**Hand-over after the customer visit**

The customer makes small site machines and sells them through dealers to crews who lay cable. Those crews move drums and pallets by hand where no truck gets through. They need a radio-controlled flat-deck carrier on two rubber tracks, with an engine-driven range extender for its battery. Volume is 200 a year.

What it has to do:
- Carry 1,000 kg on a half pallet, 800 × 600 mm, standing on the deck.
- Run on 60 V with 2,400 W of drive power, at 40 m/min or more.
- Work six hours away from the mains, driving a quarter of that time.
- Loaded: prepared haul ways, ramps up to 1 in 10, turning on the spot, mean ground pressure at most 70 kPa.
- Empty: stony open ground and slopes up to 25°, with at least 120 mm clear between the tracks.
- Stop and hold itself if the radio link or the power is lost.

Limits:
- It must pass a 900 mm site gate. Length at most 1,400 mm, height at most 800 mm.
- Deck no higher than 550 mm, because drums are rolled on from low ramps.
- Mass at most 260 kg, so that two travel on a 750 kg trailer.
- It stands outdoors all year, in rain and mud.

Dealers do the repairs in a yard with ordinary hand tools, and want to buy wearing parts from stock. They also want the battery out without a hoist.

Works cost should stay under €4,500, or the dealer's margin is gone.

The maker has lathes, machining centres, welding bays, saws, sheet cutting and folding, and a paint line. Its regular suppliers cover castings, forgings, mouldings, extrusions, gears, springs, rubber, plating and electrical goods.

The designer's answer:

**What the ground and the gate allow**

I aim for 210 kg, but my first sum by pieces comes nearer 239 kg, so I size everything for 240 kg plus the payload: 1,240 kg, or 12.2 kN.

Ground pressure sets the track. Four wheel stations a side, 215 mm apart, put 645 mm on the ground. A 150 mm track gives 12,160 / (2 × 645 × 150) = 63 kPa; a 130 mm one gives 73 and fails. I take the stock size 150 × 72 with 37 links, which any dealer can order. At a gauge of 650 mm the machine is 800 mm wide over the tracks and passes the gate.

The 550 mm deck limit rules out a deep sprung undercarriage. The wheels run unsprung on fixed axles, the upper run passes under the side rails, and the deck lies at 475 mm.

**Turning a tonne on the spot**

The hardest drive case is not the ramp. A 1 in 10 ramp takes 1,210 N, plus 490 N of rolling drag at 4%: 1,700 N. Turning on the spot at a ground friction of 0.7 takes 0.7 × 12,160 × 0.645 / 4 / 0.65 = 2,110 N a track. On the sprocket's 91.7 mm pitch radius, with the drag, that is about 216 N m a side.

Each track gets a 1,200 W, 2,400 rpm brushless motor and a 30:1 reducer. Rated torque is 4.8 × 30 × 0.92 = 132 N m, or 1,440 N a track; the peak is 11.6 × 30 × 0.92 = 320 N m. A worm box would be cheaper. But starting at perhaps 60% efficiency it gives 11.6 × 30 × 0.6 = 209 N m, which doesn't start the turn. I choose a helical-hypoid box, rated 200 N m and 400 for a moment. It doesn't lock itself, so each motor carries a 4 N m spring brake, good for 120 N m at the sprocket. A latching hand release allows towing.

The reducer's hollow shaft shouldn't carry the track. At peak the track pulls 320 / 0.0917 = 3.5 kN, 41.5 mm outside the outer bearing. A turned housing with two 6305 bearings, 53 mm apart, takes it: 3.5 × 94.5 / 53 = 6.2 kN on the outer one, rated about 11.6 static. The housing passes through an 8 mm drive plate, which a gusset keeps square. The sprocket hub is only 69 mm long, so it has two 56 mm keys instead of one long one. The toothed ring is 20 mm wear plate on six M8 screws, and is replaced alone.

Driving forward, the upper run is the tight one, so the idler at the tail sees twice the pull, 7 kN. It sits in a fork that slides in a box section. An M16 screw pushes the fork, with 50 mm of travel. The screw lies 14 mm above the axle, so that an open spanner clears the beam.

**Engine, pack and pallet on one frame**

Six hours with a quarter of it driving is 1.5 h at about 2.8 kW from the bus, or 4.2 kWh. On batteries alone that means three packs of 60 V, 28 Ah (1.7 kWh each). With the generator one pack is enough, which saves the price of two. Five litres of petrol at about 20% overall give some 9 kWh. A diesel single would suit site fuel, but it is taller, and I have 14 mm between the petrol engine's rocker cover and the tank's bridge. It also costs more.

The engine stands on rubber mounts in a well at the tail, with the tank above it under a hood; a steel bridge shields the tank and leads spilt fuel off at its ends. Motors at the front balance the engine, and the battery lies low between them. The hood pushes the pallet forward, which I accept for the sake of length. In front of the hood, the control box's conduit is the last obstacle. About 840 mm of full-width deck remain in front of it.

The frame is welded S355 tube. Folded sheet alone would need many more bends and seams, and castings would need patterns that 200 a year don't repay. Take the whole payload, 9.8 kN, in the middle of the forward one of the two flat cross rails, between drive plates 456 mm apart: 1,118 N m on 6,360 mm³ is 176 MPa.

The middle deck panel lifts off for the battery, so its centre rib must come off with it. The rib is a channel welded to the panel, and it rests on two cleats under the cross rails. Two fixed bearers stand 330 mm apart, and the 180 mm wide pack lifts out between them.

**How the pieces are made**

Guards, hood and trays are laser-cut and folded; most deck panels are only cut. Press tools would never pay here. Road wheels are different: 16 a machine is 3,200 a year, enough for a forging die, and a forged C45 blank already has the dish that a lathe would have to cut out. The two idlers make 400 a year, so they are sand cast in ductile iron. Shafts, hubs and housings are turned from bar. Holes that meet the welded frame are opened up, for instance 7.5 mm for M6, because welding moves things.

Motors, reducers, generator set, pack, controllers, receiver and bearings are catalogue goods. Most electrical units under the deck are sealed to IP65 or better. So is the main fuse's holder, because a merely covered one would let rain and mud in to its studs.

**Wiring, building, mending**

The battery feeds a 100 A fuse, a two-pole breaker, a contactor and two controllers. The breaker's second pole feeds the control supply, so opening it also closes the brakes. The receiver's stop relay does the same for the brakes and contactor, and stops the engine. Leads to the control box run in one corrugated conduit, then in a steel trough across the track. Clips under the bearers hold the long 12 V, signal and aerial leads.

The frame is welded and coated first. The tray slides in from the front with its controllers on, then come the drives, forks, rollers and wheels. The tracks are levered on with the forks screwed in. The engine goes down into its well, the pack through the deck, then the covers and guards, and the control box last.

**Verdicts**

- Payload: the cross rail holds 1,000 kg on a half pallet, at 176 MPa against S355's 355. Its welds' fatigue is still to be worked out; a loaded trial is to follow. A tonne on one small foot between the panel's supports would bend the panel. A drum's flanges are narrow too, so the panel's thickness must be worked out for them.
- Pallet: 600 mm between bars 610 mm apart, fits. Screw heads stand about 5 mm proud of the deck; the four under the pallet must be sunk.
- 60 V and 2,400 W: met. Speed: 80 rpm × 0.576 m = 46 m/min against 40, met.
- Six hours: enough on paper, to be tested.
- Ramp: 1,700 N against 2,880 N rated, met for pull. Balance is to be tested. With the pallet lengthwise and pushed back to the conduit, the common centre of mass is only about 157 mm behind the front wheels; with its long side across, about 237 mm. Heavy pallets go across. Two stop bars of 30 mm steel angle, welded to the deck, leave them no other place to stand flat: one keeps the pallet off the conduit, and the other, in two lengths beside the service cover, follows 610 mm further forward. They cost the last 230 mm of deck. Drums then roll on from the side, against a chock that isn't in the model yet, and only up to 600 mm wide; how wide the crews' drums are must still be checked.
- Turning on the spot: 216 N m is under the 320 peak but above the motor's rated 132 and the reducer's 200, so only for short turns. Motor heating and the 63 A breaker are to be tested, and the reducer's maker must say how long it bears 216 N m.
- Mean ground pressure: 63 kPa against 70, met. The front wheels press harder than the mean.
- 25° empty: about 1,090 N against 2,880 N, met for pull; grip and tipping to be tested, and the engine's permitted tilt to be asked.
- Clearance: 134 mm under the skid plate and the rear guard against 120, met. Shocks from stony ground are still to be worked out and tested.
- Stop and hold: the 4 N m brakes hold 2.6 kN in all against 1.2 kN on the loaded ramp, met; loss of link to be tested. Brakes of 8 N m would hold twice as much, but closing together on the way forward, they would lift the tail once the common centre of mass is 12.16 × 237 / 5.2 = 554 mm up, hardly above the deck. In a stop, gear losses and drag add to the 4 N m brakes: 2 × 4 × 30 / 0.92 / 0.0917 + 490 N is 3.3 kN. With the pallet against the front bar, the common centre is 229 mm behind the front wheels, and the tail stays down while it is no higher than 12.16 × 229 / 3.3 = 844 mm. A load a metre tall, with its own centre at 975 mm, comes close to that, so braking trials must set the greatest load height for the rating plate. Reversing at peak, with 7 kN, would lift the tail once the common centre is 12.16 × 229 / 7 = 398 mm up, so the controllers must be set to pull less then.
- Size: about 1,268 × 816 × 690 mm over the bolt heads and the key in its switch, against 1,400 × 900 × 800; met. Deck at 475 mm against 550, met.
- Mass: 210 kg intended, about 239 estimated. Both are under 260, but the estimate by only 8%, so this isn't shown yet: fuel, cables and paint must be in the sum, and the first machine will be weighed.
- Weather: sealed units and coated steel, to be tested. The motors and brakes still need an IP rating from their supplier.
- Service: screwed covers, a stock track, a separate sprocket ring and an 11 kg pack that lifts out by hand; met, except that the sprocket ring, road wheels, idlers and rollers are our own parts and not stock ones. We keep these four on our shelf for the dealers, which ties up some money; I'll ask the customer whether that serves them.
- Cost: not costed, so €4,500 isn't shown; parts and shop hours must be priced before release. The stock track, catalogue drives, petrol engine, single pack and tool-free sheet work serve it.

design.py (build123d, millimetres) builds the pieces and their assembly, and ends with product, the parts list, where each made piece names the folder of its shop programs. Its other words: bodies: what moves as one, the first standing still; joins: how the copies of a body hold; joints: a tree, each at 0 in the pose drawn; stops: copies that meet at the end of a range; couples: gears, screws, belts and cables; followers: pushed along until they touch; rolls: how it runs on the floor; cables: drawn only; order: each copy with the way it comes from, and how far; show: about six seconds of the product at work; along: threaded on before the wire is fixed; pushed: stays until it is moved on; carries: the load of its use; yearly: how many are made in a year; spec: the ratings, loads, sizes and flows of such a product; drives: what moves each axis; tools: tool points with their payload. Part 1 of 4:

FILE: design.py
"""Radio-controlled tracked carrier with a range extender. x forward from the rear face, y to the left, z up."""

import functools
import math

from build123d import *


SIDES = (-1, 1)  # right, left
LOW = (Align.CENTER, Align.CENTER, Align.MIN)
HIGH = (Align.CENTER, Align.CENTER, Align.MAX)
ONWARD = (Align.CENTER, Align.MIN)
CLEAR = {3: 3.4, 4: 4.5, 5: 5.5, 6: 6.6, 8: 9, 10: 11}  # ISO 273, medium
COARSE = {5: 6.5, 6: 7.5, 8: 10}  # holes that meet the welded frame
PITCH = {3: 0.5, 4: 0.7, 5: 0.8, 6: 1, 8: 1.25, 10: 1.5, 12: 1.75, 16: 2}
LEAD_IN = 0.6  # chamfer of bores and shaft ends
SLIP = 0.03  # taken off a shaft for a sliding fit
PRESS = 0.01  # interference of a bearing ring that turns: M7 in a bore, k5 on a shaft
RACE, RACE_PLAY = 1, 0.1  # depth of a ball race, and its end play
RIVET_NUTS, RIVET_COLLAR = {4: (6, 6.9, 4.5), 5: (7, 7.9, 5.5)}, 1.3  # hole, countersink, length of the thread; the folded neck

# Deck
LENGTH, WIDTH, DECK = 1250, 800, 475
TUBE, TUBE_WALL, TUBE_R = 40, 3, 4
RAIL_H, RAIL_WALL, RAIL_CAP, VENT_HOLE = 80, 2, 3, 6
INNER = WIDTH / 2 - TUBE  # half the width between the side rails
CROSS_X = (400, 980)
STRINGER_Y = 220
BAYS = ((TUBE, CROSS_X[0] - RAIL_H / 2), (CROSS_X[0] + RAIL_H / 2, CROSS_X[1] - RAIL_H / 2), (CROSS_X[1] + RAIL_H / 2, LENGTH - TUBE))
BAY_X = [(a + b) / 2 for a, b in BAYS]
BAY_L = [b - a for a, b in BAYS]
SIDE_BAY_W = INNER - STRINGER_Y - TUBE / 2
SIDE_BAY_Y = INNER - SIDE_BAY_W / 2
WELL_W = 2 * STRINGER_Y - TUBE
PANEL, LID_GAP = 3, 1
BEARER, BEARER_WALL, BEARER_Y = 30, 2, 180  # under the middle panel; the battery lifts out between them
RIB, RIB_T, RIB_GAP = (50, TUBE - PANEL), 3, 3  # a channel that comes off with the panel, and rests on two cleats
CLEAT, CLEAT_CLIP_X = (105, 60, 8), 12  # welded under the whole width of a cross rail, so that both its webs carry
POST_CAP, CAP_CLIP_Y = (RAIL_H, 8), 32  # leads the post's load into both webs of the cross rail
CLIP_X, CLIP_W, CLIP_T, CLIP_REACH, CLIP_END = (570, 790), 10, 1.2, 8, 5  # cable clips under the bearers
LEDGE_W, LEDGE_T = 25, 6
LEDGE_Y = INNER - LEDGE_W / 2
PANEL_SCREW_X = BAY_L[1] / 2 - 15
SERVICE_X, SERVICE_SCREWS, SERVICE_RIM = 1078, (84, 136), 10
SERVICE_OPENING = (64, 110)
RECEIVER_X, RECEIVER_SCREWS = 1155, 72
AERIAL_AT, AERIAL_HOLE = (1148, 158), 16
AERIAL_BASE, AERIAL_THREAD, AERIAL_H = (340, 265), 12, 110  # beside the hood, clear of the load
CHARGE_AT, CHARGE_THREAD = (300, 265), 20
TROUGH_W, TROUGH_Z = 56, 405  # carries the leads of the control box across the track
NAME_PLATE, NAME_PLATE_Z, NAME_RIVETS, RIVET_HOLE = (72, 20), 457, 60, 3.3
RATING_PLATE, RATING_AT, PLATE_T = (100, 60), (183, 435), 0.8
STOP, STOP_T, STOP_X, STOP_Y = 30, 4, (410, 1020), (90, 395)  # angle bars that hold a pallet across the deck; the front one leaves out the service cover

# Undercarriage
TRACK_Y = 325
BEAM_W, BEAM_H, BEAM_WALL, BEAM_TOP = 50, 80, 3, 198
BEAM_HEEL, BEAM_MITRE, BEAM_FRONT, BEAM_NOSE, NOSE_T = 232, 56, 1007, 28, 3
CROSS_L = 2 * TRACK_Y - BEAM_W
POST_L = DECK - TUBE - POST_CAP[1] - BEAM_TOP
BAR_W, BAR_T, BAR_L, BAR_X = 50, 12, 776, LENGTH / 2
WHEEL_R, WHEEL_Z, WHEEL_PITCH = 65, 100, 215
WHEEL_X = [282 + WHEEL_PITCH * k for k in range(4)]
LUG_W, LUG_T, LUG_TOP = 50, 4, 58
# Road wheel and axle, measured outward from the middle of the track
WHEEL_BACK, WHEEL_WEB, WHEEL_RIM, WHEEL_RIM_T, WHEEL_FACE, HUB_R = 31, 5, 58, 4, 60, 32
FORGE_DRAFT, WHEEL_FILLET = 5, 3
WHEEL_BEARING = (20, 47, 20.6, 29)  # 3204: bore, outside, width, inner ring
WHEEL_SHOULDER, SHOULDER_BORE = 33.5, 41
WHEEL_CLIP = WHEEL_SHOULDER + WHEEL_BEARING[2]
AXLE_D, AXLE_END, AXLE_GROOVE = 25, 57.5, (19, 1.3)  # groove for DIN 471 20 x 1.2
CAP_T, CAP_PCD, CAP_THREAD, CAP_DRILL, CAP_PLAY = 2.5, 55.5, 9, 12, 0.15
WHEEL_SPIN = -10
# Idler and tensioner
IDLER_X, IDLER_Z, IDLER_R, IDLER_W = 112, 214, 75, 24
IDLER_RIM, IDLER_WEB, IDLER_HUB_R, IDLER_HUB_W, IDLER_HOLES, CAST_DRAFT = 10, 8, 31, 36, (6, 20, 96), 5
B6204, B6305, B6201 = (20, 47, 14, 28.6), (25, 62, 17, 36.6), (12, 32, 10, 18.4)
IDLER_SPACER = (20.2, 28, 3.85)  # leaves the idler 0.3 of end play
GUIDE_X, GUIDE_W, GUIDE_H, GUIDE_WALL, GUIDE_R = (141, 264), 100, 80, 4, 8
GUIDE_SLOT = (30, 98)  # room for the idler
END_PLATE = 8
FORK_GAP, FORK_T, FORK_H, FORK_FLANGE, FORK_X = 44, 4, 70.6, 23.4, (-22, 99)
FORK_R, FORK_HOLE, FORK_CHAMFER = 4, 12.5, 2.5  # the chamfer keeps the flanges out of the guide's round corners
BRIDGE_T, BRIDGE_H = 10, 54
IDLER_AXLE_L, IDLER_THREAD = FORK_GAP, 18
JACK_D, JACK_L, WELD_NUT = 16, 100, 13
WELD_COLLAR, WELD_HOLE = (18.8, 1.8), 19  # the centring collar of DIN 929 M16, and its hole
JACK_RISE = 14  # above the idler's axis, so that an open spanner clears the beam
TENSION_TRAVEL = (-10, GUIDE_X[1] - WELD_NUT - IDLER_X - FORK_X[1])  # rearward the track ends it, when stretched; forward the weld nut
# Carrier roller
ROLLER_Z, ROLLER_R, ROLLER_W, ROLLER_SHOULDER = 273, 38, 22, 27
BRACKET_T, ROLLER_SPACER = 8, (12.2, 18, 3.5)  # the screw's shoulder stays 0.5 off the bracket, so it clamps the inner rings
ROLLER_Y = BAR_L / 2 - BRACKET_T - ROLLER_SPACER[2] - ROLLER_W / 2
# Rubber track 150 x 72 x 37
TRACK_W, TRACK_PITCH, LINKS, CARCASS, TREAD, CORD = 150, 72, 37, 13, 22, 8.7
BEDDING = 0.4  # how far the wheels press into the rubber
WINDOW, HORN_Y, HORN_H, HORN_L, TREAD_L = (41, 24), (13.5, 27), 22, (26, 14), (32, 14)
TRACK_GROOVES, TRACK_GROOVE, TREAD_SIPES, TREAD_SIPE = (-7, 0, 7), (1.5, 0.8, 15), (36, 45, 54), (2, 1.5)  # places; width, depth and length
# Sprocket and its shaft, measured outward from the middle of the vehicle
SPROCKET_X, SPROCKET_Z, TEETH = 1139, 222, 8
SPROCKET_R = round(TEETH * TRACK_PITCH / math.tau - CORD, 1)
SPROCKET_T, TOOTH_H, TOOTH_ROOT, TOOTH_TIP = 20, 15, 32, 16  # the gap between the roots is 32.8, for the track's bar of 31
SPROCKET_PCD, SPROCKET_SCREWS = 88, 6
SPROCKET_HUB_D, SPROCKET_FLANGE, SPROCKET_NOSE, SPROCKET_END = 60, (112, 10), (40, 14), 361
NOSE_LEAD = (35, 5)  # leads the nose into its seal, and bears on the inner ring only
RETAINER = (58, 6)
DRIVE_PLATE_Y, DRIVE_PLATE_T = 228, 8
DRIVE_WINDOW, DRIVE_SKIRT = (170, 90), 88
DRIVE_KNEE = (10, 50)  # depth at its tip and root; it reaches the rear web of the cross rail
SKID_T, SKID_FLAT, SKID_RAMP, SKID_DRAINS = 3, 134, (50, 27), (-62, 0, 62)  # under both reducers
GUSSET_T, GUSSET_Z, GUSSET_L, GUSSET_W = 6, 162, (110, 170), (54, 10)  # keeps the sprocket square under the pull of the track
HOUSING_FLANGE, HOUSING_D, HOUSING_END, HOUSING_SHOULDER = (116, 14), 74, 304.5, 55
HOUSING_Y = DRIVE_PLATE_Y - HOUSING_FLANGE[1]
HOUSING_GROOVE, HOUSING_RECESS, SEAL_W = (65, 2.15), 4, 7  # groove for DIN 472 62 x 2
BEARING_Y = (222, 275)
HUB_Y = BEARING_Y[1] + B6305[2]
SHAFT_D, SHAFT_Y, SHAFT_COLLAR, SHAFT_THREAD, SHAFT_DRILL = 25, (108, 359), 31, 22, 28
JOURNAL_RELIEF = (24.6, 2)  # run-out for the grinding wheel
KEY, KEY_DEPTH, HUB_KEYWAY = (8, 7), 4, 3.3  # DIN 6885
DRIVE_KEY, HUB_KEY = (161, 100), (326, 56)  # middle and length; the hub has two, opposite each other
# Helical-hypoid reducer size 63 and its motor
HELICAL_RATIO, HYPOID_RATIO, INPUT_Z, HYPOID_OFFSET = 3, 10, 63, 25
REDUCER_W, REDUCER_PILOT, REDUCER_PCD, REDUCER_INPUT = 106, 80, 95, 130
REDUCER_Y = HOUSING_Y - REDUCER_W / 2
MOTOR_SQUARE, MOTOR_PILOT, MOTOR_PCD, MOTOR_FLANGE = 130, 110, 145, 12  # the 130 mm servo flange, with four M8
MOTOR_L, MOTOR_R, MOTOR_SHAFT, MOTOR_KEY = 150, 62, (22, 40), (6, 6, 32)
BRAKE_L, BRAKE_R, BRAKE_LEVER = 43, 51.5, 85
MOTOR_X, MOTOR_Z = SPROCKET_X - REDUCER_INPUT, SPROCKET_Z + INPUT_Z
MOTOR_PORTS = {"phases": (-104, MOTOR_R), "hall": (-130, MOTOR_R), "brake": (-MOTOR_L - 32, BRAKE_R)}

# Guards
GUARD_T, GUARD_TOP, GUARD_STEP, GUARD_FACET = 2, 81, 41, 79
GUARD_BENDS = {"rear": (10, 10, 15), "front": (5, 5)}  # the front one stays 20 clear of the reducers
GUARD_W, GUARD_CORNER, GUARD_WINGS = 480, 30, (40, 29)
GUARD_Z = (DECK - TUBE - 1, DECK - RAIL_H - 1)  # top edge, rear and front
SLOT, SLOT_PITCH, SLOT_TOP, SLOT_ROWS = (44, 15), 62, 68, (14.5, 39.5, 64.5)
EXHAUST_Y, EXHAUST_D, DRAIN_Y, DRAIN_SLOT = 114, 68, 52, (38, 14)
GUARD_BOLT = 18
WING_RELIEF = 4  # beside the front wings, which stay flat to clear the tracks
HANGER_W, HANGER_T, HANGER_R, HANGER_Z, HANGER_TAIL = 30, 8, 10, 201, 56

# Hood
SHEET = 1.5
HOOD_L, HOOD_W, HOOD_H, HOOD_BEVEL, HOOD_SLOPE, HOOD_FLANGE = 255, 400, 200, 36, 40, 38
HOOD_WALL = HOOD_H - HOOD_BEVEL * math.tan(math.radians(HOOD_SLOPE))
HOOD_SCREW_X, CORNER_GAP = (55, 205), 0.5
VENT_ROWS, VENT_PITCH, VENT_TOP, VENT, VENT_X = 7, 19.5, 157, (88, 12), (62, 181)
ARCH_Y, ARCH_CHORD, ARCH_RISE, ARCH_W, ARCH_TOP = 99, 168, 30, 8, 126
HOOD_NOTCH = (96, 160, 14)
HOOD_LIP = 22  # stiffens the open front
HATCH_X, HATCH_W, HATCH_R, HATCH_TAB, HATCH_TAB_ANGLE = (77, 229), 152, 15, (30, 22), 28
HATCH_GAP, HATCH_PAD, HATCH_PAD_X = 2, (8, 30, 3), 84  # the pad is 3 thick when free
FILLER_X, FILLER_OPENING = 146, (110, 122)
HINGE_X, HINGE_L, HINGE_LEAF, HINGE_KNUCKLE = 233, 60, 18, 7
BUTTON_AT, BUTTON, BUTTON_T, BUTTON_RAMP = (64, -26), (8, 26, 14), 2, (13, 10, 10)  # tail, nose, width; length, width and angle
BUTTON_PIVOT, WAVE_GAP = (4.2, 6, 12), 0.8  # bore, neck and foot of the spacer; the room that its neck leaves the wave washer
WELL_T, WELL_LIP, WELL_LAP = 2, 25, 15  # the well cover's rear edge is folded down, and its front edge lies on the cross rail
WELL_COVER_X, WELL_SCREW_X = (HOOD_L + 2, BAYS[0][1] + WELL_LAP), (275, 342)
ROPE_AT, ROPE_THREAD, ROPE_COLLAR = (295, -148), 12, 3  # the pull starter's rope comes up through the well cover
TANK, TANK_Y, TANK_FEET, TANK_FOOT_H = (192, 260, 116), -30, (120, 150), 4
TAP_AT, TAP_HOLE = (69, -105), 20  # from the middle of the tank, at its cold end
SHELF_H, SHELF, SHELF_T, SHELF_LIP, SHELF_FOOT = 61, (204, 393), 2.5, 14, 56  # the tank's bridge, whose feet come out through the hood's notches
SHELF_FOOT_X = sum(HOOD_NOTCH[:2]) / 2
STRINGER_NUTS_X = (*HOOD_SCREW_X, SHELF_FOOT_X, *WELL_SCREW_X)

# Control box
BOX_L, BOX_D, BOX_H, BOX_X, BOX_LIP = 200, 70, 165, 176, 16
BOX_EAR, BOX_EAR_Y, BOX_SCREW_X = (26, 20), 33, 116
BOX_FOOT_T, BOX_LUG = 3, (60, 84)  # two more screws stand behind the box
BOX_NUTS = (BOX_L - BOX_LIP - 2, 110)
METER_X, KEY_X, BREAKER_X, PANEL_Z = -47, 4, 57, 87  # from the middle of the box's foot
METER_CUTOUT, KEY_HOLE, BREAKER_CUTOUT = (45.5, 26.5), 22.3, (37, 46)
CONDUIT_D, CONDUIT_BORE, CONDUIT_RIB, GROMMET_HOLE, GROMMET_LIP = 18.5, 14.3, 4.4, 22, 2.5
CONDUIT_IN, CONDUIT_OUT = (46, 148), (327, -335)
RAIL_SCREWS = 30
GASKET, GASKET_FREE, GASKET_W = 2, 3, 13  # foam behind the lips, squeezed and free
BACK_D = BOX_D + GASKET

# Generator
ENGINE_X, ENGINE_FEET, CRANK_Z, FOOT_T = 195, (196, 110), 100, 10
CRADLE_L, CRADLE_T, CRADLE_LIP, MOUNT_D, MOUNT_H = 250, 3, 22, 30, 20
CRADLE_Z = HANGER_Z + HANGER_T
ENGINE_Z = CRADLE_Z + CRADLE_T + MOUNT_H

# Battery bay
TRAY_X, TRAY_W, TRAY_T, TRAY_LIP = (384, 822), 392, 2.5, 22
TRAY_Z = BEAM_TOP + BAR_T
FLOOR = TRAY_Z + TRAY_T
PAD_W, PAD_Y, BAR_SCREW_Y = 30, 140, 103
TONGUE_X, TONGUE_W = 912, 176  # carries the board's case between the motors
BATTERY, BATTERY_X = (300, 180, 150), 665
BATTERY_PORTS = {"minus": (-40, 120), "plus": (40, 120), "data": (70, 75), "charge": (70, 135)}
STRAP_X, STRAP_W, STRAP_T, STRAP_FOOT, STRAP_SCREW_Y, STRAP_CHANNEL = (570, 760), 30, 2, 20, 104, 3
CUSHION, CUSHION_FREE = 3.5, 5  # foam under the battery, squeezed and free
EAR_T, GLAND_H, UNIT_H = 3, 8, 45
UNIT_Y = 153
CONTROLLER_X, CONTROLLER_L, BUS_X, BUS_L, UNIT_W = 690, 180, 498, 110, 66
FUSE_AT, FUSE_L, CONTACTOR_AT, CONTACTOR_D, STUD_PITCH = (445, 50), 56, (445, -50), 50, 30
CONVERTER_AT, CONVERTER, CONTROL_FUSE_AT, CONTROL_FUSE, RESISTOR_AT, RESISTOR = (408, 50), (44, 70, 24), (484, 50), (14, 30, 16), (490, -50), (16, 50, 16)
CASE_X, CASE, CASE_WALL, CASE_LID, CASE_SCREWS = 880, (90, 130, 50), 2.5, 10, (78, 118)
BOARD, BOARD_T, BOARD_HOLES, BOARD_Z = (100, 60), 1.6, (92, 52), 9
BOARD_PLUGS = {name: (22 * k - 33, y) for y, row in ((21, ("right drive", "contactor", "regulator", "left drive")), (-21, ("right brake", "receiver", "supply", "left brake")))
               for k, name in enumerate(row)}
EAR = 8  # from a unit's end to its screw
UNIT_SCREWS = [
    *[(x + e * (long / 2 + EAR), s * UNIT_Y) for x, long in ((CONTROLLER_X, CONTROLLER_L), (BUS_X, BUS_L)) for s in SIDES for e in SIDES],
    *[(x, y + e * (long / 2 + EAR)) for (x, y), long in ((FUSE_AT, FUSE_L), (CONTACTOR_AT, CONTACTOR_D), (CONVERTER_AT, CONVERTER[1]), (CONTROL_FUSE_AT, CONTROL_FUSE[1]),
                                                         (RESISTOR_AT, RESISTOR[1]), ((CASE_X, 0), CASE[1])) for e in SIDES],
]
STRAP_SCREWS = [(x, s * STRAP_SCREW_Y) for x in STRAP_X for s in SIDES]
TRAY_SCREWS = UNIT_SCREWS + STRAP_SCREWS
TRAY_BOLTS = [*[(CROSS_X[0], s * PAD_Y) for s in SIDES], *[(BAR_X, s * BAR_SCREW_Y) for s in SIDES]]
BUS_PORTS = [(x, y) for x in (-39, -13, 13, 39) for y in (-14, 14)]
CONTROLLER_PORTS = [(x, y) for x in (-65, 65) for y in (-14, 14)]
REGULATOR_PORTS = [(x, y) for x in (-39, -13, 13) for y in (-14, 14)]  # alternator, ignition, plus, minus, battery data, run signal

# Blind rivet of the name plate
BLIND_RIVET_D = 3.2  # body diameter
BLIND_RIVET_GRIP = PLATE_T + TUBE_WALL  # stack that it is set in
BLIND_RIVET_HEAD = 6.7  # head diameter
BLIND_RIVET_RIM = 0.45  # thickness of the head's rim, over the sheet
BLIND_RIVET_CROWN = 1.3  # height of the head over the sheet
BLIND_RIVET_SINK = 0.0  # depth of the 120 degree countersink, 0 for a dome head
BLIND_RIVET_BULB = 4.6  # diameter of the set blind end
BLIND_RIVET_MANDREL = 2  # mandrel diameter


def tan(degrees):
    return math.tan(math.radians(degrees))


def grid(x, y):
    """The four corners of a centred rectangle."""
    return [(a * x / 2, b * y / 2) for a in SIDES for b in SIDES]


def ring_of(count, diameter, start=0):
    return [polar(diameter / 2, start + 360 * k / count) for k in range(count)]


# Features that several pieces share


def box_section(w, h, wall, r=TUBE_R):
    with BuildSketch(Plane.YZ) as section:
        RectangleRounded(w, h, r)
        RectangleRounded(w - 2 * wall, h - 2 * wall, r - wall, mode=Mode.SUBTRACT)
    return section.sketch


def half_section(points):
    """Half the section of a round piece, from (radius, height) points."""
    with BuildSketch(Plane.XZ) as section:
        with BuildLine():
            Polyline(*points, close=True)
        make_face()
    return section.sketch


def rims(part, *places):
    """The circular edges about z at (diameter, height)."""
    circles = part.edges().filter_by(GeomType.CIRCLE)
    return [e for d, z in places for e in circles if abs(2 * e.radius - d) < 0.005 and (e.arc_center - Vector(0, 0, z)).length < 0.005]


def rod(d, z0, z1, mode=Mode.ADD, on=Plane.XY):
    """A cylinder on the axis of a plane, from z0 to z1."""
    with BuildSketch(on.offset(z0)) as section:
        Circle(d / 2)
    extrude(section.sketch, amount=z1 - z0, mode=mode)


def block(x, y, z, r=0, mode=Mode.ADD):
    """A block between the limits given, with its upright edges rounded."""
    with BuildSketch(Plane.XY.offset(z[0])) as outline:
        with Locations((sum(x) / 2, sum(y) / 2)):
            RectangleRounded(x[1] - x[0], y[1] - y[0], r) if r else Rectangle(x[1] - x[0], y[1] - y[0])
    extrude(outline.sketch, amount=z[1] - z[0], mode=mode)


def rivet_nut_holes(m, depth, places):
    """Countersunk, so that the nut's head lies flush."""
    hole, head = RIVET_NUTS[m][:2]
    with Locations(*places):
        CounterSinkHole(hole / 2, head / 2, depth, 90)


def about(size):
    return -size / 2, size / 2


def edge_plane(origin, outward, normal):
    """At a sheet's edge: y points out over the edge, z through the thickness."""
    return Plane(origin, x_dir=Vector(outward).cross(Vector(normal)), z_dir=normal)


def onward(plane, length):
    return Plane(plane.origin + plane.y_dir * length, x_dir=plane.x_dir, z_dir=plane.z_dir)


def bend_axis(plane, angle, t, r):
    return Axis(plane.origin + plane.z_dir * (t + r if angle > 0 else -r), plane.x_dir * math.copysign(1, angle))


def bent(plane, angle, t, r):
    """The plane of the flange behind a bend; a positive angle folds toward z."""
    axis = bend_axis(plane, angle, t, r)
    return Plane(axis.position + (plane.origin - axis.position).rotate(axis, abs(angle)), x_dir=plane.x_dir, z_dir=plane.z_dir.rotate(axis, abs(angle)))


def fold(plane, angle, t, r, *spans):
    """Adds a bend over the spans along the edge, and gives the plane of its flange."""
    for a, b in spans:
        with BuildSketch(Plane(plane.origin, x_dir=plane.x_dir, z_dir=-plane.y_dir)) as cut:
            with Locations(((a + b) / 2, t / 2)):
                Rectangle(abs(b - a), t)
        revolve(cut.sketch, bend_axis(plane, angle, t, r), abs(angle))
    return bent(plane, angle, t, r)


def flange(plane, width, length, t):
    """Adds a plain flange, and gives the plane at its far edge."""
    with BuildSketch(plane) as outline:
        Rectangle(width, length, align=ONWARD)
    extrude(outline.sketch, amount=t)
    return onward(plane, length)


# Deck frame


def make_side_rail():
    with BuildPart() as rail:
        extrude(box_section(TUBE, RAIL_H, RAIL_WALL), amount=LENGTH / 2 - RAIL_CAP, both=True)
        with Locations((0, 0, -RAIL_H / 2)):
            Hole(VENT_HOLE / 2, RAIL_WALL + 1)  # vent and drain
    return rail.part


def make_rail_cap():
    with BuildPart() as cap:
        with BuildSketch():
            RectangleRounded(RAIL_H, TUBE, TUBE_R)
        extrude(amount=RAIL_CAP)
    return cap.part


def make_rear_rail():
    with BuildPart() as rail:
        extrude(box_section(TUBE, TUBE, TUBE_WALL), amount=INNER, both=True)
        with Locations(Plane.XZ.offset(-TUBE / 2)):
            with Locations(*[(s * NAME_RIVETS / 2, NAME_PLATE_Z - DECK + TUBE / 2) for s in SIDES]):
                Hole(RIVET_HOLE / 2, TUBE_WALL + 1)
    return rail.part


def make_cross_rail():
    """Lies flat in the middle of the deck, and stands on edge at its front."""
    with BuildPart() as rail:
        extrude(box_section(RAIL_H, TUBE, RAIL_WALL), amount=INNER, both=True)
    return rail.part


def make_rear_stringer():
    with BuildPart() as stringer:
        extrude(box_section(TUBE, TUBE, TUBE_WALL), amount=BAY_L[0] / 2, both=True)
        rivet_nut_holes(5, TUBE_WALL + 1, [(x - BAY_X[0], 0, TUBE / 2) for x in STRINGER_NUTS_X])
    return stringer.part


def make_front_stringer():
    with BuildPart() as stringer:
        extrude(box_section(TUBE, TUBE, TUBE_WALL), amount=BAY_L[2] / 2, both=True)
    return stringer.part


def make_panel_bearer():
    with BuildPart() as bearer:
        extrude(box_section(BEARER, BEARER, BEARER_WALL), amount=BAY_L[1] / 2, both=True)
        rivet_nut_holes(4, BEARER_WALL + 1, [Location((x - BAY_X[1], 0, -BEARER / 2), (180, 0, 0)) for x in CLIP_X])
    return bearer.part


def make_panel_rib():
    (wide, deep), long = RIB, BAY_L[1] - 2 * RIB_GAP
    flat = wide - 4 * RIB_T
    with BuildPart() as rib:
        block(about(long), about(flat), (0, RIB_T))
        for s in SIDES:
            flange(fold(edge_plane((0, s * flat / 2, 0), (0, s, 0), (0, 0, 1)), 90, RIB_T, RIB_T, about(long)), long, deep - 2 * RIB_T, RIB_T)
    return rib.part


def make_rib_cleat():
    """The origin lies under the middle of the cross rail, and x points to the rib."""
    long, wide, thick = CLEAT
    with BuildPart() as cleat:
        block((-RAIL_H / 2, long - RAIL_H / 2), about(wide), about(thick))
        with Locations((CLEAT_CLIP_X, 0)):
            Hole(4 / 2)  # M4, for a cable clip
    return cleat.part


def make_panel_ledge():
    with BuildPart() as ledge:
        Box(BAY_L[1], LEDGE_W, LEDGE_T)
        with GridLocations(2 * PANEL_SCREW_X, 0, 2, 1):
            Hole(6 / 2)  # M6
    return ledge.part


def side_panel():
    with BuildPart() as panel:
        with BuildSketch():
            RectangleRounded(BAY_L[0], SIDE_BAY_W, 2)
        extrude(amount=PANEL)
    return panel.part


def make_left_panel():
    with BuildPart() as panel:
        add(side_panel())
        for (x, y), d in ((AERIAL_BASE, AERIAL_THREAD), (CHARGE_AT, CHARGE_THREAD)):
            with Locations((x - BAY_X[0], y - SIDE_BAY_Y)):
                Hole(d / 2 + 0.2)
    return panel.part


FOOT_SCREWS = [(s * x, y) for x, y in ((BOX_SCREW_X, BOX_EAR_Y), BOX_LUG) for s in SIDES]
BOX_FEET = [(BOX_X + x - BAY_X[0], y - INNER + SIDE_BAY_Y, PANEL) for x, y in FOOT_SCREWS]
SERVICE_NUTS = [(SERVICE_X - BAY_X[2] + x, y, PANEL) for x, y in grid(*SERVICE_SCREWS)]


def make_right_panel():
    with BuildPart() as panel:
        add(side_panel())
        rivet_nut_holes(5, PANEL, BOX_FEET)
        with Locations((CONDUIT_OUT[0] - BAY_X[0], CONDUIT_OUT[1] + SIDE_BAY_Y)):
            Hole(GROMMET_HOLE / 2)
    return panel.part


def make_cable_trough():
    """The origin is the middle of its floor at the side rail. Its rear wall rises to the panel; in front, the cross rail closes it."""
    t, long, flat = SHEET, INNER - STRINGER_Y + TUBE / 2, TROUGH_W - 4 * SHEET
    high, low = [z - TROUGH_Z - 2 * t for z in (DECK - PANEL - 1, DECK - TUBE)]
    with BuildPart() as trough:
        block(about(flat), (0, long), (0, t))
        flange(fold(edge_plane((flat / 2, long / 2, 0), (1, 0, 0), (0, 0, 1)), 90, t, t, about(long)), long, low, t)
        plane = fold(edge_plane((-flat / 2, 0, 0), (-1, 0, 0), (0, 0, 1)), 90, t, t, (0, long))
        with BuildSketch(plane):
            Polygon((0, 0), (long, 0), (long, low), (SIDE_BAY_W - 1, low), (SIDE_BAY_W - 1, high), (0, high), align=None)
        extrude(amount=t)
    return trough.part


def make_corner_panel():
    with BuildPart() as panel:
        with BuildSketch():
            RectangleRounded(BAY_L[2], SIDE_BAY_W, 2)
        extrude(amount=PANEL)
    return panel.part


def make_front_panel():
    with BuildPart() as panel:
        with BuildSketch():
            RectangleRounded(BAY_L[2], WELL_W, 2)
            with Locations((SERVICE_X - BAY_X[2], 0)):
                RectangleRounded(*SERVICE_OPENING, 8, mode=Mode.SUBTRACT)
            with Locations(*[(RECEIVER_X - BAY_X[2], s * RECEIVER_SCREWS / 2) for s in SIDES]):
                Circle(CLEAR[6] / 2, mode=Mode.SUBTRACT)
            with Locations((AERIAL_AT[0] - BAY_X[2], AERIAL_AT[1])):
                Circle(AERIAL_HOLE / 2, mode=Mode.SUBTRACT)
        extrude(amount=PANEL)
        rivet_nut_holes(5, PANEL, SERVICE_NUTS)
    return panel.part


def make_middle_panel():
    with BuildPart() as panel:
        with BuildSketch():
            RectangleRounded(BAY_L[1] - 2 * LID_GAP, 2 * (INNER - LID_GAP), 3)
            with Locations(*grid(2 * PANEL_SCREW_X, 2 * LEDGE_Y)):
                Circle(COARSE[6] / 2, mode=Mode.SUBTRACT)
        extrude(amount=PANEL)
    return panel.part


def deck_stop(long):
    """The origin is the middle of the lower edge that the pallet meets, and x points away from the pallet."""
    with BuildPart() as stop:
        block((0, STOP), about(long), (0, STOP_T))
        block((0, STOP_T), about(long), (0, STOP))
    return stop.part


def make_rear_stop():
    return deck_stop(2 * STOP_Y[1])


def make_front_stop():
    return deck_stop(STOP_Y[1] - STOP_Y[0])


def make_service_cover():
    with BuildPart() as cover:
        with BuildSketch():
            RectangleRounded(*(size + 2 * SERVICE_RIM for size in SERVICE_SCREWS), 4)
            with Locations(*grid(*SERVICE_SCREWS)):
                Circle(CLEAR[5] / 2, mode=Mode.SUBTRACT)
        extrude(amount=SHEET)
    return cover.part


def make_well_cover():
    t, r = WELL_T, WELL_T
    rear, front, lip = WELL_COVER_X[0] + t + r, WELL_COVER_X[1], WELL_W - 2 * t
    with BuildPart() as cover:
        with BuildSketch():
            with Locations(((rear + front) / 2, 0)):
                RectangleRounded(front - rear, HOOD_W + 2 * HOOD_FLANGE, 4)
            with Locations(*[(x, s * STRINGER_Y) for x in WELL_SCREW_X for s in SIDES]):
                Circle(COARSE[5] / 2, mode=Mode.SUBTRACT)
            with Locations(ROPE_AT):
                Circle(ROPE_THREAD / 2 + 0.2, mode=Mode.SUBTRACT)
        extrude(amount=t)
        flange(fold(edge_plane((rear, 0, 0), (-1, 0, 0), (0, 0, 1)), -90, t, r, about(lip)), lip, WELL_LIP - t - r, t)
    return cover.part


def make_name_plate():
    with BuildPart() as plate:
        with BuildSketch():
            RectangleRounded(*NAME_PLATE, 7)
            with GridLocations(NAME_RIVETS, 0, 2, 1):
                Circle(RIVET_HOLE / 2, mode=Mode.SUBTRACT)
        extrude(amount=PLATE_T)
    return plate.part


def make_rating_plate():
    with BuildPart() as plate:
        with BuildSketch():
            RectangleRounded(*RATING_PLATE, 4)
        extrude(amount=PLATE_T)
    return plate.part


# Lower frame

BEAM_Z = BEAM_TOP - BEAM_H / 2
BEAM_SEAT = IDLER_Z - GUIDE_H / 2 - BEAM_Z  # the step that carries the tension guide
BEAM_STEP_X = GUIDE_X[1] + END_PLATE
BEAM_TAIL = BEAM_HEEL - (BEAM_SEAT + BEAM_H / 2) * tan(BEAM_MITRE)
NOSE_R = 3


def make_track_beam():
    with BuildPart() as beam:
        extrude(box_section(BEAM_W, BEAM_H, BEAM_WALL), amount=BEAM_FRONT)
        with BuildSketch(Plane.XZ) as side:
            with BuildLine():
                Polyline((BEAM_HEEL, -BEAM_H / 2), (BEAM_FRONT - BEAM_NOSE, -BEAM_H / 2), (BEAM_FRONT, BEAM_NOSE - BEAM_H / 2), (BEAM_FRONT, BEAM_H / 2),
                         (BEAM_STEP_X, BEAM_H / 2), (BEAM_STEP_X, BEAM_SEAT), (BEAM_TAIL, BEAM_SEAT), close=True)
            make_face()
            fillet(side.vertices().group_by(Axis.X)[-1].sort_by(Axis.Y)[0], NOSE_R)
        extrude(amount=BEAM_W, both=True, mode=Mode.INTERSECT)
    return beam.part


def make_beam_nose():
    setback = NOSE_R * tan(45 / 2)
    with BuildPart() as nose:
        plane = flange(edge_plane((0, 0, BEAM_H / 2 - 1), (0, 0, -1), (1, 0, 0)), BEAM_W - 2, BEAM_H - 1 - BEAM_NOSE - setback, NOSE_T)
        plane = fold(plane, -45, NOSE_T, NOSE_R, about(BEAM_W - 2))
        flange(plane, BEAM_W - 2, BEAM_NOSE * math.sqrt(2) - setback - 2, NOSE_T)
    return nose.part


def make_cross_tube():
    with BuildPart() as tube:
        extrude(box_section(TUBE, TUBE, TUBE_WALL), amount=CROSS_L / 2, both=True)
    return tube.part


def make_post():
    with BuildPart() as post:
        extrude(box_section(TUBE, TUBE, TUBE_WALL), amount=POST_L / 2, both=True)
    return post.part


def make_post_cap():
    side, thick = POST_CAP
    with BuildPart() as cap:
        Box(side, side, thick)
        with Locations((0, CAP_CLIP_Y)):
            Hole(4 / 2)  # M4, for a cable clip
    return cap.part


def make_centre_bar():
    with BuildPart() as bar:
        Box(BAR_L, BAR_W, BAR_T)
        with GridLocations(2 * BAR_SCREW_Y, 0, 2, 1):
            Hole(6 / 2)  # M6, for the battery tray
    return bar.part


def make_tray_pad():
    with BuildPart() as pad:
        Box(TUBE, PAD_W, BAR_T)
        Hole(6 / 2)  # M6
    return pad.part


def make_roller_bracket():
    with BuildPart() as bracket:
        with BuildSketch():
            Circle(BAR_W / 2 - 1)
            Rectangle(BAR_W - 2, ROLLER_Z - TRAY_Z, align=(Align.CENTER, Align.MAX))
            Circle(10 / 2, mode=Mode.SUBTRACT)  # M10
        extrude(amount=BRACKET_T)
    return bracket.part


def make_axle_lug():
    with BuildPart() as lug:
        with BuildSketch():
            Circle(LUG_W / 2)
            Rectangle(LUG_W, LUG_TOP, align=ONWARD)
            Circle(AXLE_D / 2 + 0.15, mode=Mode.SUBTRACT)
        extrude(amount=LUG_T)
    return lug.part


def make_wheel_axle():
    journal = WHEEL_BEARING[0] - SLIP  # the inner ring stands still, and slides on
    with BuildPart() as axle:
        rod(AXLE_D, 0, WHEEL_SHOULDER)
        rod(journal, WHEEL_SHOULDER, WHEEL_CLIP)
        rod(AXLE_GROOVE[0], WHEEL_CLIP, WHEEL_CLIP + AXLE_GROOVE[1])
        rod(journal, WHEEL_CLIP + AXLE_GROOVE[1], AXLE_END)
        chamfer(rims(axle, (journal, AXLE_END), (AXLE_D, WHEEL_SHOULDER)), LEAD_IN)
        mirror(about=Plane.XY)
    return axle.part


def make_tension_guide():
    with BuildPart() as guide:
        extrude(box_section(GUIDE_W, GUIDE_H, GUIDE_WALL, GUIDE_R), amount=GUIDE_X[1] - GUIDE_X[0])
        with BuildSketch():
            SlotOverall(2 * GUIDE_SLOT[1], GUIDE_SLOT[0])
        extrude(amount=GUIDE_H, both=True, mode=Mode.SUBTRACT)
    return guide.part


def make_guide_plate():
    with BuildPart() as plate:
        with BuildSketch():
            RectangleRounded(GUIDE_H, GUIDE_W, GUIDE_R)
            with Locations((-JACK_RISE, 0)):
                Circle(WELD_HOLE / 2, mode=Mode.SUBTRACT)
        extrude(amount=END_PLATE)
    return plate.part


def make_drive_plate():
    rear, step, front = CROSS_X[1] - TUBE / 2 - SPROCKET_X, CROSS_X[1] + TUBE / 2 - SPROCKET_X, LENGTH - TUBE - SPROCKET_X
    top, seat, rim = DECK - TUBE - SPROCKET_Z, BEAM_TOP - SPROCKET_Z, HOUSING_FLANGE[0] / 2 + 2
    web = CROSS_X[1] - RAIL_H / 2 - SPROCKET_X
    knee = [(web, top), (web, top - DRIVE_KNEE[0]), (rear, top - DRIVE_KNEE[1])]
    toe = Vector(SKID_FLAT / 2, -DRIVE_SKIRT)
    chin = toe + Vector(polar(SKID_RAMP[1] + 3, SKID_RAMP[0]))
    backing = [FACETS["front"][2].from_local_coords((0, v, GUARD_T + HANGER_T)) for v in (HANGER_TAIL + 2, HANGER_TAIL - 30)]  # carries the lower end of the guard's hanger
    nose = [Vector(LENGTH - p.X - SPROCKET_X, GUARD_Z[1] + p.Z - SPROCKET_Z) for p in backing]
    with BuildPart() as plate:
        with BuildSketch():
            with BuildLine():
                Polyline(*knee, (rear, seat), (step, seat), (step, -DRIVE_SKIRT), toe, chin, *nose, (rim, rim / 2), (rim, rim), (front, top - TUBE), (front, top), close=True)
            make_face()
            with Locations(((rear + front) / 2, top - 36 - DRIVE_WINDOW[1] / 2)):
                RectangleRounded(*DRIVE_WINDOW, 25, mode=Mode.SUBTRACT)
            Circle(HOUSING_D / 2 + 0.2, mode=Mode.SUBTRACT)
            with Locations(*ring_of(4, REDUCER_PCD, 45)):
                Circle(CLEAR[8] / 2, mode=Mode.SUBTRACT)
        extrude(amount=DRIVE_PLATE_T / 2, both=True)
    return plate.part


def make_skid_plate():
    """Ties the drive plates together. Its front ramp stands behind the lower edge of the guard."""
    (angle, ramp), wide = SKID_RAMP, 2 * DRIVE_PLATE_Y
    flat = SKID_FLAT - 4 * SKID_T * tan(angle / 2)
    with BuildPart() as skid:
        with BuildSketch():
            Rectangle(flat, wide)
            with Locations(*[(0, y) for y in SKID_DRAINS]):
                SlotOverall(*SLOT, mode=Mode.SUBTRACT)
        extrude(amount=SKID_T)
        for s in SIDES:
            flange(fold(edge_plane((s * flat / 2, 0, 0), (s, 0, 0), (0, 0, 1)), angle, SKID_T, SKID_T, about(wide)), wide, ramp, SKID_T)
    return skid.part


def make_drive_gusset():
    """The origin is the corner between the cross tube and the drive plate."""
    (short, long), (wide, narrow) = GUSSET_L, GUSSET_W
    with BuildPart() as gusset:
        with BuildSketch():
            Polygon((0, 0), (long, 0), (long, narrow), (short, wide), (0, wide), align=None)
        extrude(amount=GUSSET_T / 2, both=True)
    return gusset.part


def make_engine_cradle():
    flat = CRADLE_L - 4 * CRADLE_T
    width = 2 * STRINGER_Y + TUBE / 2
    with BuildPart() as cradle:
        with BuildSketch():
            Rectangle(flat, width)
            with Locations(*grid(*ENGINE_FEET)):
                Circle(CLEAR[8] / 2, mode=Mode.SUBTRACT)
            RectangleRounded(120, 260, 30, mode=Mode.SUBTRACT)  # cooling air and oil drain
        extrude(amount=CRADLE_T)
        for s in SIDES:
            lip = fold(edge_plane((s * flat / 2, 0, 0), (s, 0, 0), (0, 0, 1)), 90, CRADLE_T, CRADLE_T, about(width))
            flange(lip, width, CRADLE_LIP - 2 * CRADLE_T, CRADLE_T)
    return cradle.part


# Guards and their hangers: the origin is the middle of the guard's top edge, and x points into the vehicle


def guard_facets(bends):
    planes = [edge_plane((0, 0, 0), (0, 0, -1), (1, 0, 0))]
    for angle, length in zip(bends, (GUARD_TOP, GUARD_FACET, GUARD_FACET)):
        planes.append(bent(onward(planes[-1], length), angle, GUARD_T, GUARD_T))
    return planes


FACETS = {end: guard_facets(bends) for end, bends in GUARD_BENDS.items()}
GUARD_BOLTS = {end: [planes[0].location * Pos(0, GUARD_BOLT), planes[2].location * Pos(0, SLOT_ROWS[1])] for end, planes in FACETS.items()}


def guard(end):
    """The rear guard has four facets and the opening for the exhaust. The front one has three."""
    rear, planes, bends = end == "rear", FACETS[end], GUARD_BENDS[end]
    wide, narrow = [SLOT_PITCH * k for k in range(-6, 7)], [SLOT_PITCH * k for k in range(-3, 4)]
    facets, wing = len(planes), GUARD_WINGS[0 if rear else 1]
    with BuildPart() as sheet:
        with BuildSketch(planes[0]) as top:
            Rectangle(2 * (INNER - LID_GAP), GUARD_TOP, align=ONWARD)
            with Locations((0, GUARD_STEP)):
                Rectangle(WIDTH, GUARD_TOP - GUARD_STEP + (0 if rear else wing), align=ONWARD)
            if not rear:
                with Locations((0, GUARD_TOP)):
                    Rectangle(GUARD_W + 2 * WING_RELIEF, wing, align=ONWARD, mode=Mode.SUBTRACT)
                fillet(top.vertices().group_by(Axis.Y)[-1], 3)
                with Locations(*[(u, GUARD_TOP + SLOT_ROWS[0]) for u in wide[:2] + wide[-2:]]):
                    SlotOverall(*SLOT, mode=Mode.SUBTRACT)
            with Locations(*[(u, SLOT_TOP) for u in wide]):
                SlotOverall(*SLOT, mode=Mode.SUBTRACT)
            with Locations(*[(s * STRINGER_Y, GUARD_BOLT) for s in SIDES]):
                Circle(COARSE[8] / 2, mode=Mode.SUBTRACT)
        extrude(amount=GUARD_T)
        fold(onward(planes[0], GUARD_TOP), bends[0], GUARD_T, GUARD_T, about(WIDTH if rear else GUARD_W))
        with BuildSketch(planes[1]) as second:
            Rectangle(GUARD_W, GUARD_FACET, align=ONWARD)
            if rear:
                Rectangle(WIDTH, wing, align=ONWARD)
                fillet([v for v in second.vertices() if abs(v.Y - wing) < 0.01 and abs(v.X) < INNER], GUARD_CORNER)
                fillet([v for v in second.vertices() if abs(v.Y - wing) < 0.01 and abs(v.X) > INNER], 3)
            with Locations(*[(u, SLOT_ROWS[0]) for u in (wide if rear else narrow)], *[(u, v) for u in narrow for v in SLOT_ROWS[1:]]):
                SlotOverall(*SLOT, mode=Mode.SUBTRACT)
        extrude(amount=GUARD_T)
        for k in range(2, facets):
            fold(onward(planes[k - 1], GUARD_FACET), bends[k - 1], GUARD_T, GUARD_T, about(GUARD_W))
            opening = rear and k == 2
            with BuildSketch(planes[k]) as facet:
                Rectangle(GUARD_W, GUARD_FACET, align=ONWARD)
                if k == facets - 1:
                    fillet(facet.vertices().group_by(Axis.Y)[-1], 8)
                with Locations(*[(u, v) for u in narrow for v in SLOT_ROWS if not (opening and abs(u + EXHAUST_Y) < SLOT_PITCH)]):
                    SlotOverall(*SLOT, mode=Mode.SUBTRACT)
                if k == 2:
                    with Locations(*[(s * STRINGER_Y, SLOT_ROWS[1]) for s in SIDES]):
                        Circle(COARSE[8] / 2, mode=Mode.SUBTRACT)
                if opening:
                    with Locations((-EXHAUST_Y, SLOT_ROWS[1])):
                        Circle(EXHAUST_D / 2, mode=Mode.SUBTRACT)
                    with Locations((-DRAIN_Y, SLOT_ROWS[1] - 6)):
                        SlotOverall(*DRAIN_SLOT, rotation=90, mode=Mode.SUBTRACT)
            extrude(amount=GUARD_T)
    return sheet.part


def make_rear_guard():
    return guard("rear")


def make_front_guard():
    return guard("front")


def hanger(end):
    """A strip that lies against the guard's inner face."""
    bends = GUARD_BENDS[end]
    ease = (HANGER_R + HANGER_T - GUARD_T) * tan(bends[0] / 2)  # its wider bends begin so much earlier
    with BuildPart() as strip:
        plane = flange(onward(FACETS[end][0].offset(GUARD_T), -1), HANGER_W, 1 + GUARD_TOP - ease, HANGER_T)
        plane = fold(plane, bends[0], HANGER_T, HANGER_R, about(HANGER_W))
        plane = flange(plane, HANGER_W, GUARD_FACET - 2 * ease, HANGER_T)
        plane = fold(plane, bends[1], HANGER_T, HANGER_R, about(HANGER_W))
        if end == "rear":  # it runs on to the post
            turn = 90 - bends[0] - bends[1]
            drop = (plane.origin.Z + GUARD_Z[0] - HANGER_Z) / -plane.y_dir.Z
            plane = flange(plane, HANGER_W, drop - (HANGER_R + HANGER_T) * tan(turn / 2), HANGER_T)
            plane = fold(plane, turn, HANGER_T, HANGER_R, about(HANGER_W))
            flange(plane, HANGER_W, CROSS_X[0] - TUBE / 2 - plane.origin.X, HANGER_T)
        else:
            flange(plane, HANGER_W, HANGER_TAIL, HANGER_T)
        with Locations(*GUARD_BOLTS[end]):
            Hole(8 / 2, GUARD_T + HANGER_T + 1)  # M8
    return strip.part


def make_rear_hanger():
    return hanger("rear")


def make_front_hanger():
    return hanger("front")

# Hood and hatch: the origin is the middle of the deck's rear edge


def make_hood():
    t, r, steep = SHEET, SHEET, 90 - HOOD_SLOPE
    upper, lower = (r + t) * tan(HOOD_SLOPE / 2), (r + t) * tan(steep / 2)
    inset = HOOD_BEVEL + upper  # from a wall's outside to the flat of the top
    slope = HOOD_BEVEL / math.cos(math.radians(HOOD_SLOPE)) - upper - lower
    wall_top = HOOD_WALL - lower
    mitre = [inset - r * math.sin(math.radians(HOOD_SLOPE)) - v * math.cos(math.radians(HOOD_SLOPE)) + CORNER_GAP for v in (0, slope)]
    corner = t + CORNER_GAP
    with BuildPart() as hood:  # its rear corners are welded and ground after folding; they are drawn open
        block((inset, HOOD_L), about(HOOD_W - 2 * inset), (HOOD_H - t, HOOD_H))
        with BuildSketch(Plane.XY.offset(HOOD_H)):
            with Locations((FILLER_X, 0)):
                RectangleRounded(*FILLER_OPENING, 8)
            with Locations(BUTTON_AT):
                Circle(CLEAR[4] / 2)
        extrude(amount=-t, mode=Mode.SUBTRACT)
        lip = HOOD_W - 2 * (inset + 2 * t)
        flange(fold(edge_plane((HOOD_L, 0, HOOD_H - t), (1, 0, 0), (0, 0, 1)), -90, t, r, about(lip)), lip, HOOD_LIP - t - r, t)
        # Rear bevel and wall
        half = [HOOD_W / 2 - m for m in mitre]
        plane = fold(edge_plane((inset, 0, HOOD_H - t), (-1, 0, 0), (0, 0, 1)), -HOOD_SLOPE, t, r, about(HOOD_W - 2 * (inset + t)))
        with BuildSketch(plane):
            Polygon((-half[0], 0), (half[0], 0), (half[1], slope), (-half[1], slope), align=None)
        extrude(amount=t)
        plane = fold(onward(plane, slope), -steep, t, r, about(2 * half[1]))
        with BuildSketch(plane):
            Rectangle(HOOD_W - 2 * corner, wall_top - 1, align=ONWARD)
            for y in (-ARCH_Y, ARCH_Y):
                for k in range(VENT_ROWS):
                    v = wall_top - ARCH_TOP + k * VENT_PITCH
                    SlotArc(Edge.make_three_point_arc((y - ARCH_CHORD / 2, v), (y, v - ARCH_RISE), (y + ARCH_CHORD / 2, v)), ARCH_W, mode=Mode.SUBTRACT)
        extrude(amount=t)
        # Side bevels, walls and feet
        for s in SIDES:
            def outline(*points):
                return [(s * x, v) for x, v in points][::s]

            plane = fold(edge_plane((0, s * (HOOD_W / 2 - inset), HOOD_H - t), (0, s, 0), (0, 0, 1)), -HOOD_SLOPE, t, r, (s * (inset + t), s * HOOD_L))
            with BuildSketch(plane):
                Polygon(*outline((mitre[0], 0), (HOOD_L, 0), (HOOD_L, slope), (mitre[1], slope)), align=None)
            extrude(amount=t)
            plane = fold(onward(plane, slope), -steep, t, r, (s * mitre[1], s * HOOD_L))
            wall, (a, b, notch) = wall_top - t - r, HOOD_NOTCH
            with BuildSketch(plane):
                Polygon(*outline((corner, 0), (HOOD_L, 0), (HOOD_L, wall), (b, wall), (b, wall_top - notch), (a, wall_top - notch), (a, wall), (corner, wall)), align=None)
                with Locations(*[(s * x, wall_top - VENT_TOP + k * VENT_PITCH) for x in VENT_X for k in range(VENT_ROWS)]):
                    SlotOverall(*VENT, mode=Mode.SUBTRACT)
            extrude(amount=t)
            plane = fold(onward(plane, wall), 90, t, r, (s * corner, s * a), (s * b, s * HOOD_L))
            with BuildSketch(plane):
                for start, end in ((corner, a), (b, HOOD_L)):
                    Polygon(*outline((start, 0), (end, 0), (end, HOOD_FLANGE - r), (start, HOOD_FLANGE - r)), align=None)
                with Locations(*[(s * x, STRINGER_Y - HOOD_W / 2 - r) for x in HOOD_SCREW_X]):
                    Circle(COARSE[5] / 2, mode=Mode.SUBTRACT)
            extrude(amount=t)
    return hood.part


TANK_SCREWS = [(FILLER_X + x, TANK_Y + y) for x, y in grid(*TANK_FEET)]
TANK_TAP = (FILLER_X + TAP_AT[0], TANK_Y + TAP_AT[1])


def make_tank_bridge():
    """Shields the tank from the engine's heat. Its lips lead spilt fuel off at the ends, beyond the engine and its silencer."""
    t, r = SHELF_T, SHELF_T
    long, wide = [size - 2 * (t + r) for size in SHELF]
    with BuildPart() as bridge:
        with BuildSketch(Plane.XY.offset(SHELF_H - t)):
            with Locations((FILLER_X, 0)):
                Rectangle(long, wide)
            with Locations(*TANK_SCREWS):
                Circle(CLEAR[6] / 2, mode=Mode.SUBTRACT)
            with Locations(TANK_TAP):
                Circle(TAP_HOLE / 2, mode=Mode.SUBTRACT)
        extrude(amount=t)
        for s in SIDES:
            flange(fold(edge_plane((FILLER_X + s * long / 2, 0, SHELF_H - t), (s, 0, 0), (0, 0, 1)), 90, t, r, about(wide)), wide, SHELF_LIP - t - r, t)
            plane = fold(edge_plane((SHELF_FOOT_X, s * wide / 2, SHELF_H - t), (0, s, 0), (0, 0, 1)), -90, t, r, about(SHELF_FOOT))
            plane = fold(flange(plane, SHELF_FOOT, SHELF_H - 2 * (t + r), t), 90, t, r, about(SHELF_FOOT))
            flange(plane, SHELF_FOOT, HOOD_W / 2 + HOOD_FLANGE - SHELF[1] / 2 - r, t)
        with Locations(*[(SHELF_FOOT_X, s * STRINGER_Y) for s in SIDES]):
            Hole(COARSE[5] / 2, 2 * t)
    return bridge.part


def make_hatch():
    with BuildPart() as hatch:
        block(HATCH_X, about(HATCH_W), (0, SHEET), HATCH_R)
        plane = flange(edge_plane((HATCH_X[0], 0, 0), (-1, 0, 0), (0, 0, 1)), HATCH_TAB[0], 2, SHEET)
        plane = fold(plane, HATCH_TAB_ANGLE, SHEET, SHEET, about(HATCH_TAB[0]))
        with BuildSketch(plane) as tab:
            Rectangle(*HATCH_TAB, align=ONWARD)
            fillet(tab.vertices().group_by(Axis.Y)[-1], 8)
        extrude(amount=SHEET)
    return hatch.part


def foam_pad(long, wide, thick):
    with BuildPart() as pad:  # drawn at its free thickness
        block(about(long), about(wide), (0, thick), 2)
    return pad.part


def make_hatch_pad():
    """Presses the hatch against the turn button, so that neither rattles."""
    return foam_pad(*HATCH_PAD)


def make_turn_button():
    (tail, nose, width), (long, wide, angle) = BUTTON, BUTTON_RAMP
    with BuildPart() as button:
        with BuildSketch() as outline:
            with Locations(((nose - tail) / 2, 0)):
                Rectangle(nose + tail, width)
            fillet(outline.vertices().group_by(Axis.X)[0] + outline.vertices().group_by(Axis.X)[-1].sort_by(Axis.Y)[:1], 4)
            Circle(BUTTON_PIVOT[1] / 2 + 0.15, mode=Mode.SUBTRACT)
        extrude(amount=BUTTON_T)
        plane = fold(edge_plane((nose - long / 2, width / 2, 0), (0, 1, 0), (0, 0, 1)), angle, BUTTON_T, BUTTON_T, about(long))
        with BuildSketch(plane) as ramp:  # on the leading edge, to draw the hatch onto its pad
            Rectangle(long, wide, align=ONWARD)
            fillet(ramp.vertices().group_by(Axis.Y)[-1], 3)
        extrude(amount=BUTTON_T)
    return button.part


BUTTON_SEAT = HATCH_GAP + SHEET
BUTTON_NECK = BUTTON_SEAT + BUTTON_T + WAVE_GAP


def make_button_spacer():
    """The screw clamps it solid. Its neck passes through the button and the wave washer, and so sets their drag."""
    bore, neck, foot = BUTTON_PIVOT
    with BuildPart() as bush:
        rod(foot, 0, BUTTON_SEAT)
        rod(neck, BUTTON_SEAT, BUTTON_NECK)
        Hole(bore / 2)
        chamfer(rims(bush, (neck, BUTTON_NECK)), LEAD_IN / 2)
    return bush.part


# Control box: the origin is the middle of the panel's foot, and y points into the box

PANEL_FACE = Plane((0, 0, 0), x_dir=(1, 0, 0), z_dir=(0, -1, 0))
CLINCH_HOLE = 5.4
COVER_SCREWS = [*[(x, BOX_H / 2 + z) for x, z in grid(*BOX_NUTS)], (0, BOX_H - BOX_LIP / 2 - 1)]


def make_control_box():
    t, r = SHEET, SHEET
    long, high, inward = BOX_L - 2 * (t + r), BOX_H - t - r, (0, 1, 0)
    ends = (BOX_FOOT_T, BOX_H - t - CORNER_GAP)  # they stand on the foot
    end_h = ends[1] - ends[0]
    with BuildPart() as box:  # its upper corners are welded and ground after folding; they are drawn open
        with BuildSketch(PANEL_FACE):
            Rectangle(long, high, align=ONWARD)
            with Locations((METER_X, PANEL_Z)):
                Rectangle(*METER_CUTOUT, mode=Mode.SUBTRACT)
            with Locations((KEY_X, PANEL_Z)):
                Circle(KEY_HOLE / 2, mode=Mode.SUBTRACT)
            with Locations((BREAKER_X, PANEL_Z)):
                Rectangle(*BREAKER_CUTOUT, mode=Mode.SUBTRACT)
        extrude(amount=-t)
        plane = fold(edge_plane((0, 0, high), (0, 0, 1), inward), 90, t, r, about(long - 2))
        flange(plane, BOX_L, BOX_D - t - r, t)
        for s in SIDES:
            plane = fold(edge_plane((s * long / 2, 0, sum(ends) / 2), (s, 0, 0), inward), 90, t, r, about(end_h - 4))
            plane = flange(plane, end_h, BOX_D - 2 * (t + r), t)
            plane = fold(plane, 90, t, r, about(end_h))
            flange(plane, end_h, BOX_LIP - t - r, t)  # carries the back
        with BuildSketch(PANEL_FACE.offset(-BOX_D)):
            with Locations(*COVER_SCREWS):
                Circle(CLINCH_HOLE / 2)
        extrude(amount=t, mode=Mode.SUBTRACT)
        rod(GROMMET_HOLE, BOX_L / 2 - t, BOX_L / 2, Mode.SUBTRACT, Plane((0, *CONDUIT_IN), z_dir=(1, 0, 0)))
    return box.part


def make_roof_strip():
    """Carries the gasket under the roof, from one lip to the other."""
    with BuildPart() as strip:
        block(about(BOX_L - 2 * BOX_LIP), (BOX_H - BOX_LIP, BOX_H - SHEET), (0, SHEET))
        with Locations(COVER_SCREWS[-1]):
            Hole(CLINCH_HOLE / 2)
    return strip.part


def make_box_foot():
    """The floor of the box, with an ear at each end and two lugs behind."""
    reach, wide = BOX_EAR
    with BuildPart() as foot:
        with BuildSketch():
            with Locations((0, SHEET)):
                Rectangle(BOX_L, BOX_D - SHEET, align=ONWARD)
            with Locations((0, BOX_EAR_Y)):
                RectangleRounded(BOX_L + 2 * reach, wide, 2)
            with Locations(*[(s * BOX_LUG[0], BOX_LUG[1] - wide / 2) for s in SIDES]):
                RectangleRounded(wide, 2 * wide, 2)
            with Locations(*FOOT_SCREWS):
                Circle(CLEAR[5] / 2, mode=Mode.SUBTRACT)
        extrude(amount=BOX_FOOT_T)
    return foot.part


BACK_SCREWS = [(BREAKER_X + s * RAIL_SCREWS / 2, PANEL_Z) for s in SIDES]


def make_box_back():
    with BuildPart() as back:
        with BuildSketch():
            with Locations((0, (BOX_H + BOX_FOOT_T) / 2)):
                RectangleRounded(BOX_L, BOX_H - BOX_FOOT_T - 1, 4)
            with Locations(*COVER_SCREWS, *BACK_SCREWS):
                Circle(CLEAR[4] / 2, mode=Mode.SUBTRACT)
        extrude(amount=SHEET)
    return back.part


def make_box_gasket():
    """Seals the back along the roof and both ends. Below it stays open, as drain and vent."""
    with BuildPart() as gasket:  # drawn at its free thickness
        with BuildSketch():
            with Locations((0, BOX_FOOT_T + 1)):
                Rectangle(BOX_L - 2 * SHEET, BOX_H - SHEET - BOX_FOOT_T - 1, align=ONWARD)
            Rectangle(BOX_L - 2 * (SHEET + GASKET_W), BOX_H - SHEET - GASKET_W, align=ONWARD, mode=Mode.SUBTRACT)
            with Locations(*COVER_SCREWS):
                Circle(CLEAR[4] / 2, mode=Mode.SUBTRACT)
        extrude(amount=GASKET_FREE)
    return gasket.part


# Battery bay

STRAP_H = CUSHION + BATTERY[2] - STRAP_CHANNEL


def make_battery_tray():
    flat, long = TRAY_W - 4 * TRAY_T, TRAY_X[1] - TRAY_X[0]
    with BuildPart() as tray:
        block(TRAY_X, about(flat), (0, TRAY_T))
        block((TRAY_X[1] - 2 * EAR, TONGUE_X), about(TONGUE_W), (0, TRAY_T), EAR)
        for s in SIDES:
            lip = fold(edge_plane((sum(TRAY_X) / 2, s * flat / 2, 0), (0, s, 0), (0, 0, 1)), 90, TRAY_T, TRAY_T, about(long))
            flange(lip, long, TRAY_LIP - 2 * TRAY_T, TRAY_T)
        rivet_nut_holes(5, TRAY_T, [(x, y, TRAY_T) for x, y in TRAY_SCREWS])
        with Locations(*TRAY_BOLTS):
            Hole(COARSE[6] / 2)
    return tray.part


def make_mixing_board():
    with BuildPart() as board:
        with BuildSketch():
            Rectangle(*BOARD)
            with Locations(*grid(*BOARD_HOLES)):
                Circle(3.2 / 2, mode=Mode.SUBTRACT)
        extrude(amount=BOARD_T)
    return board.part


def make_battery_cushion():
    return foam_pad(STRAP_W, BATTERY[1] - 10, CUSHION_FREE)
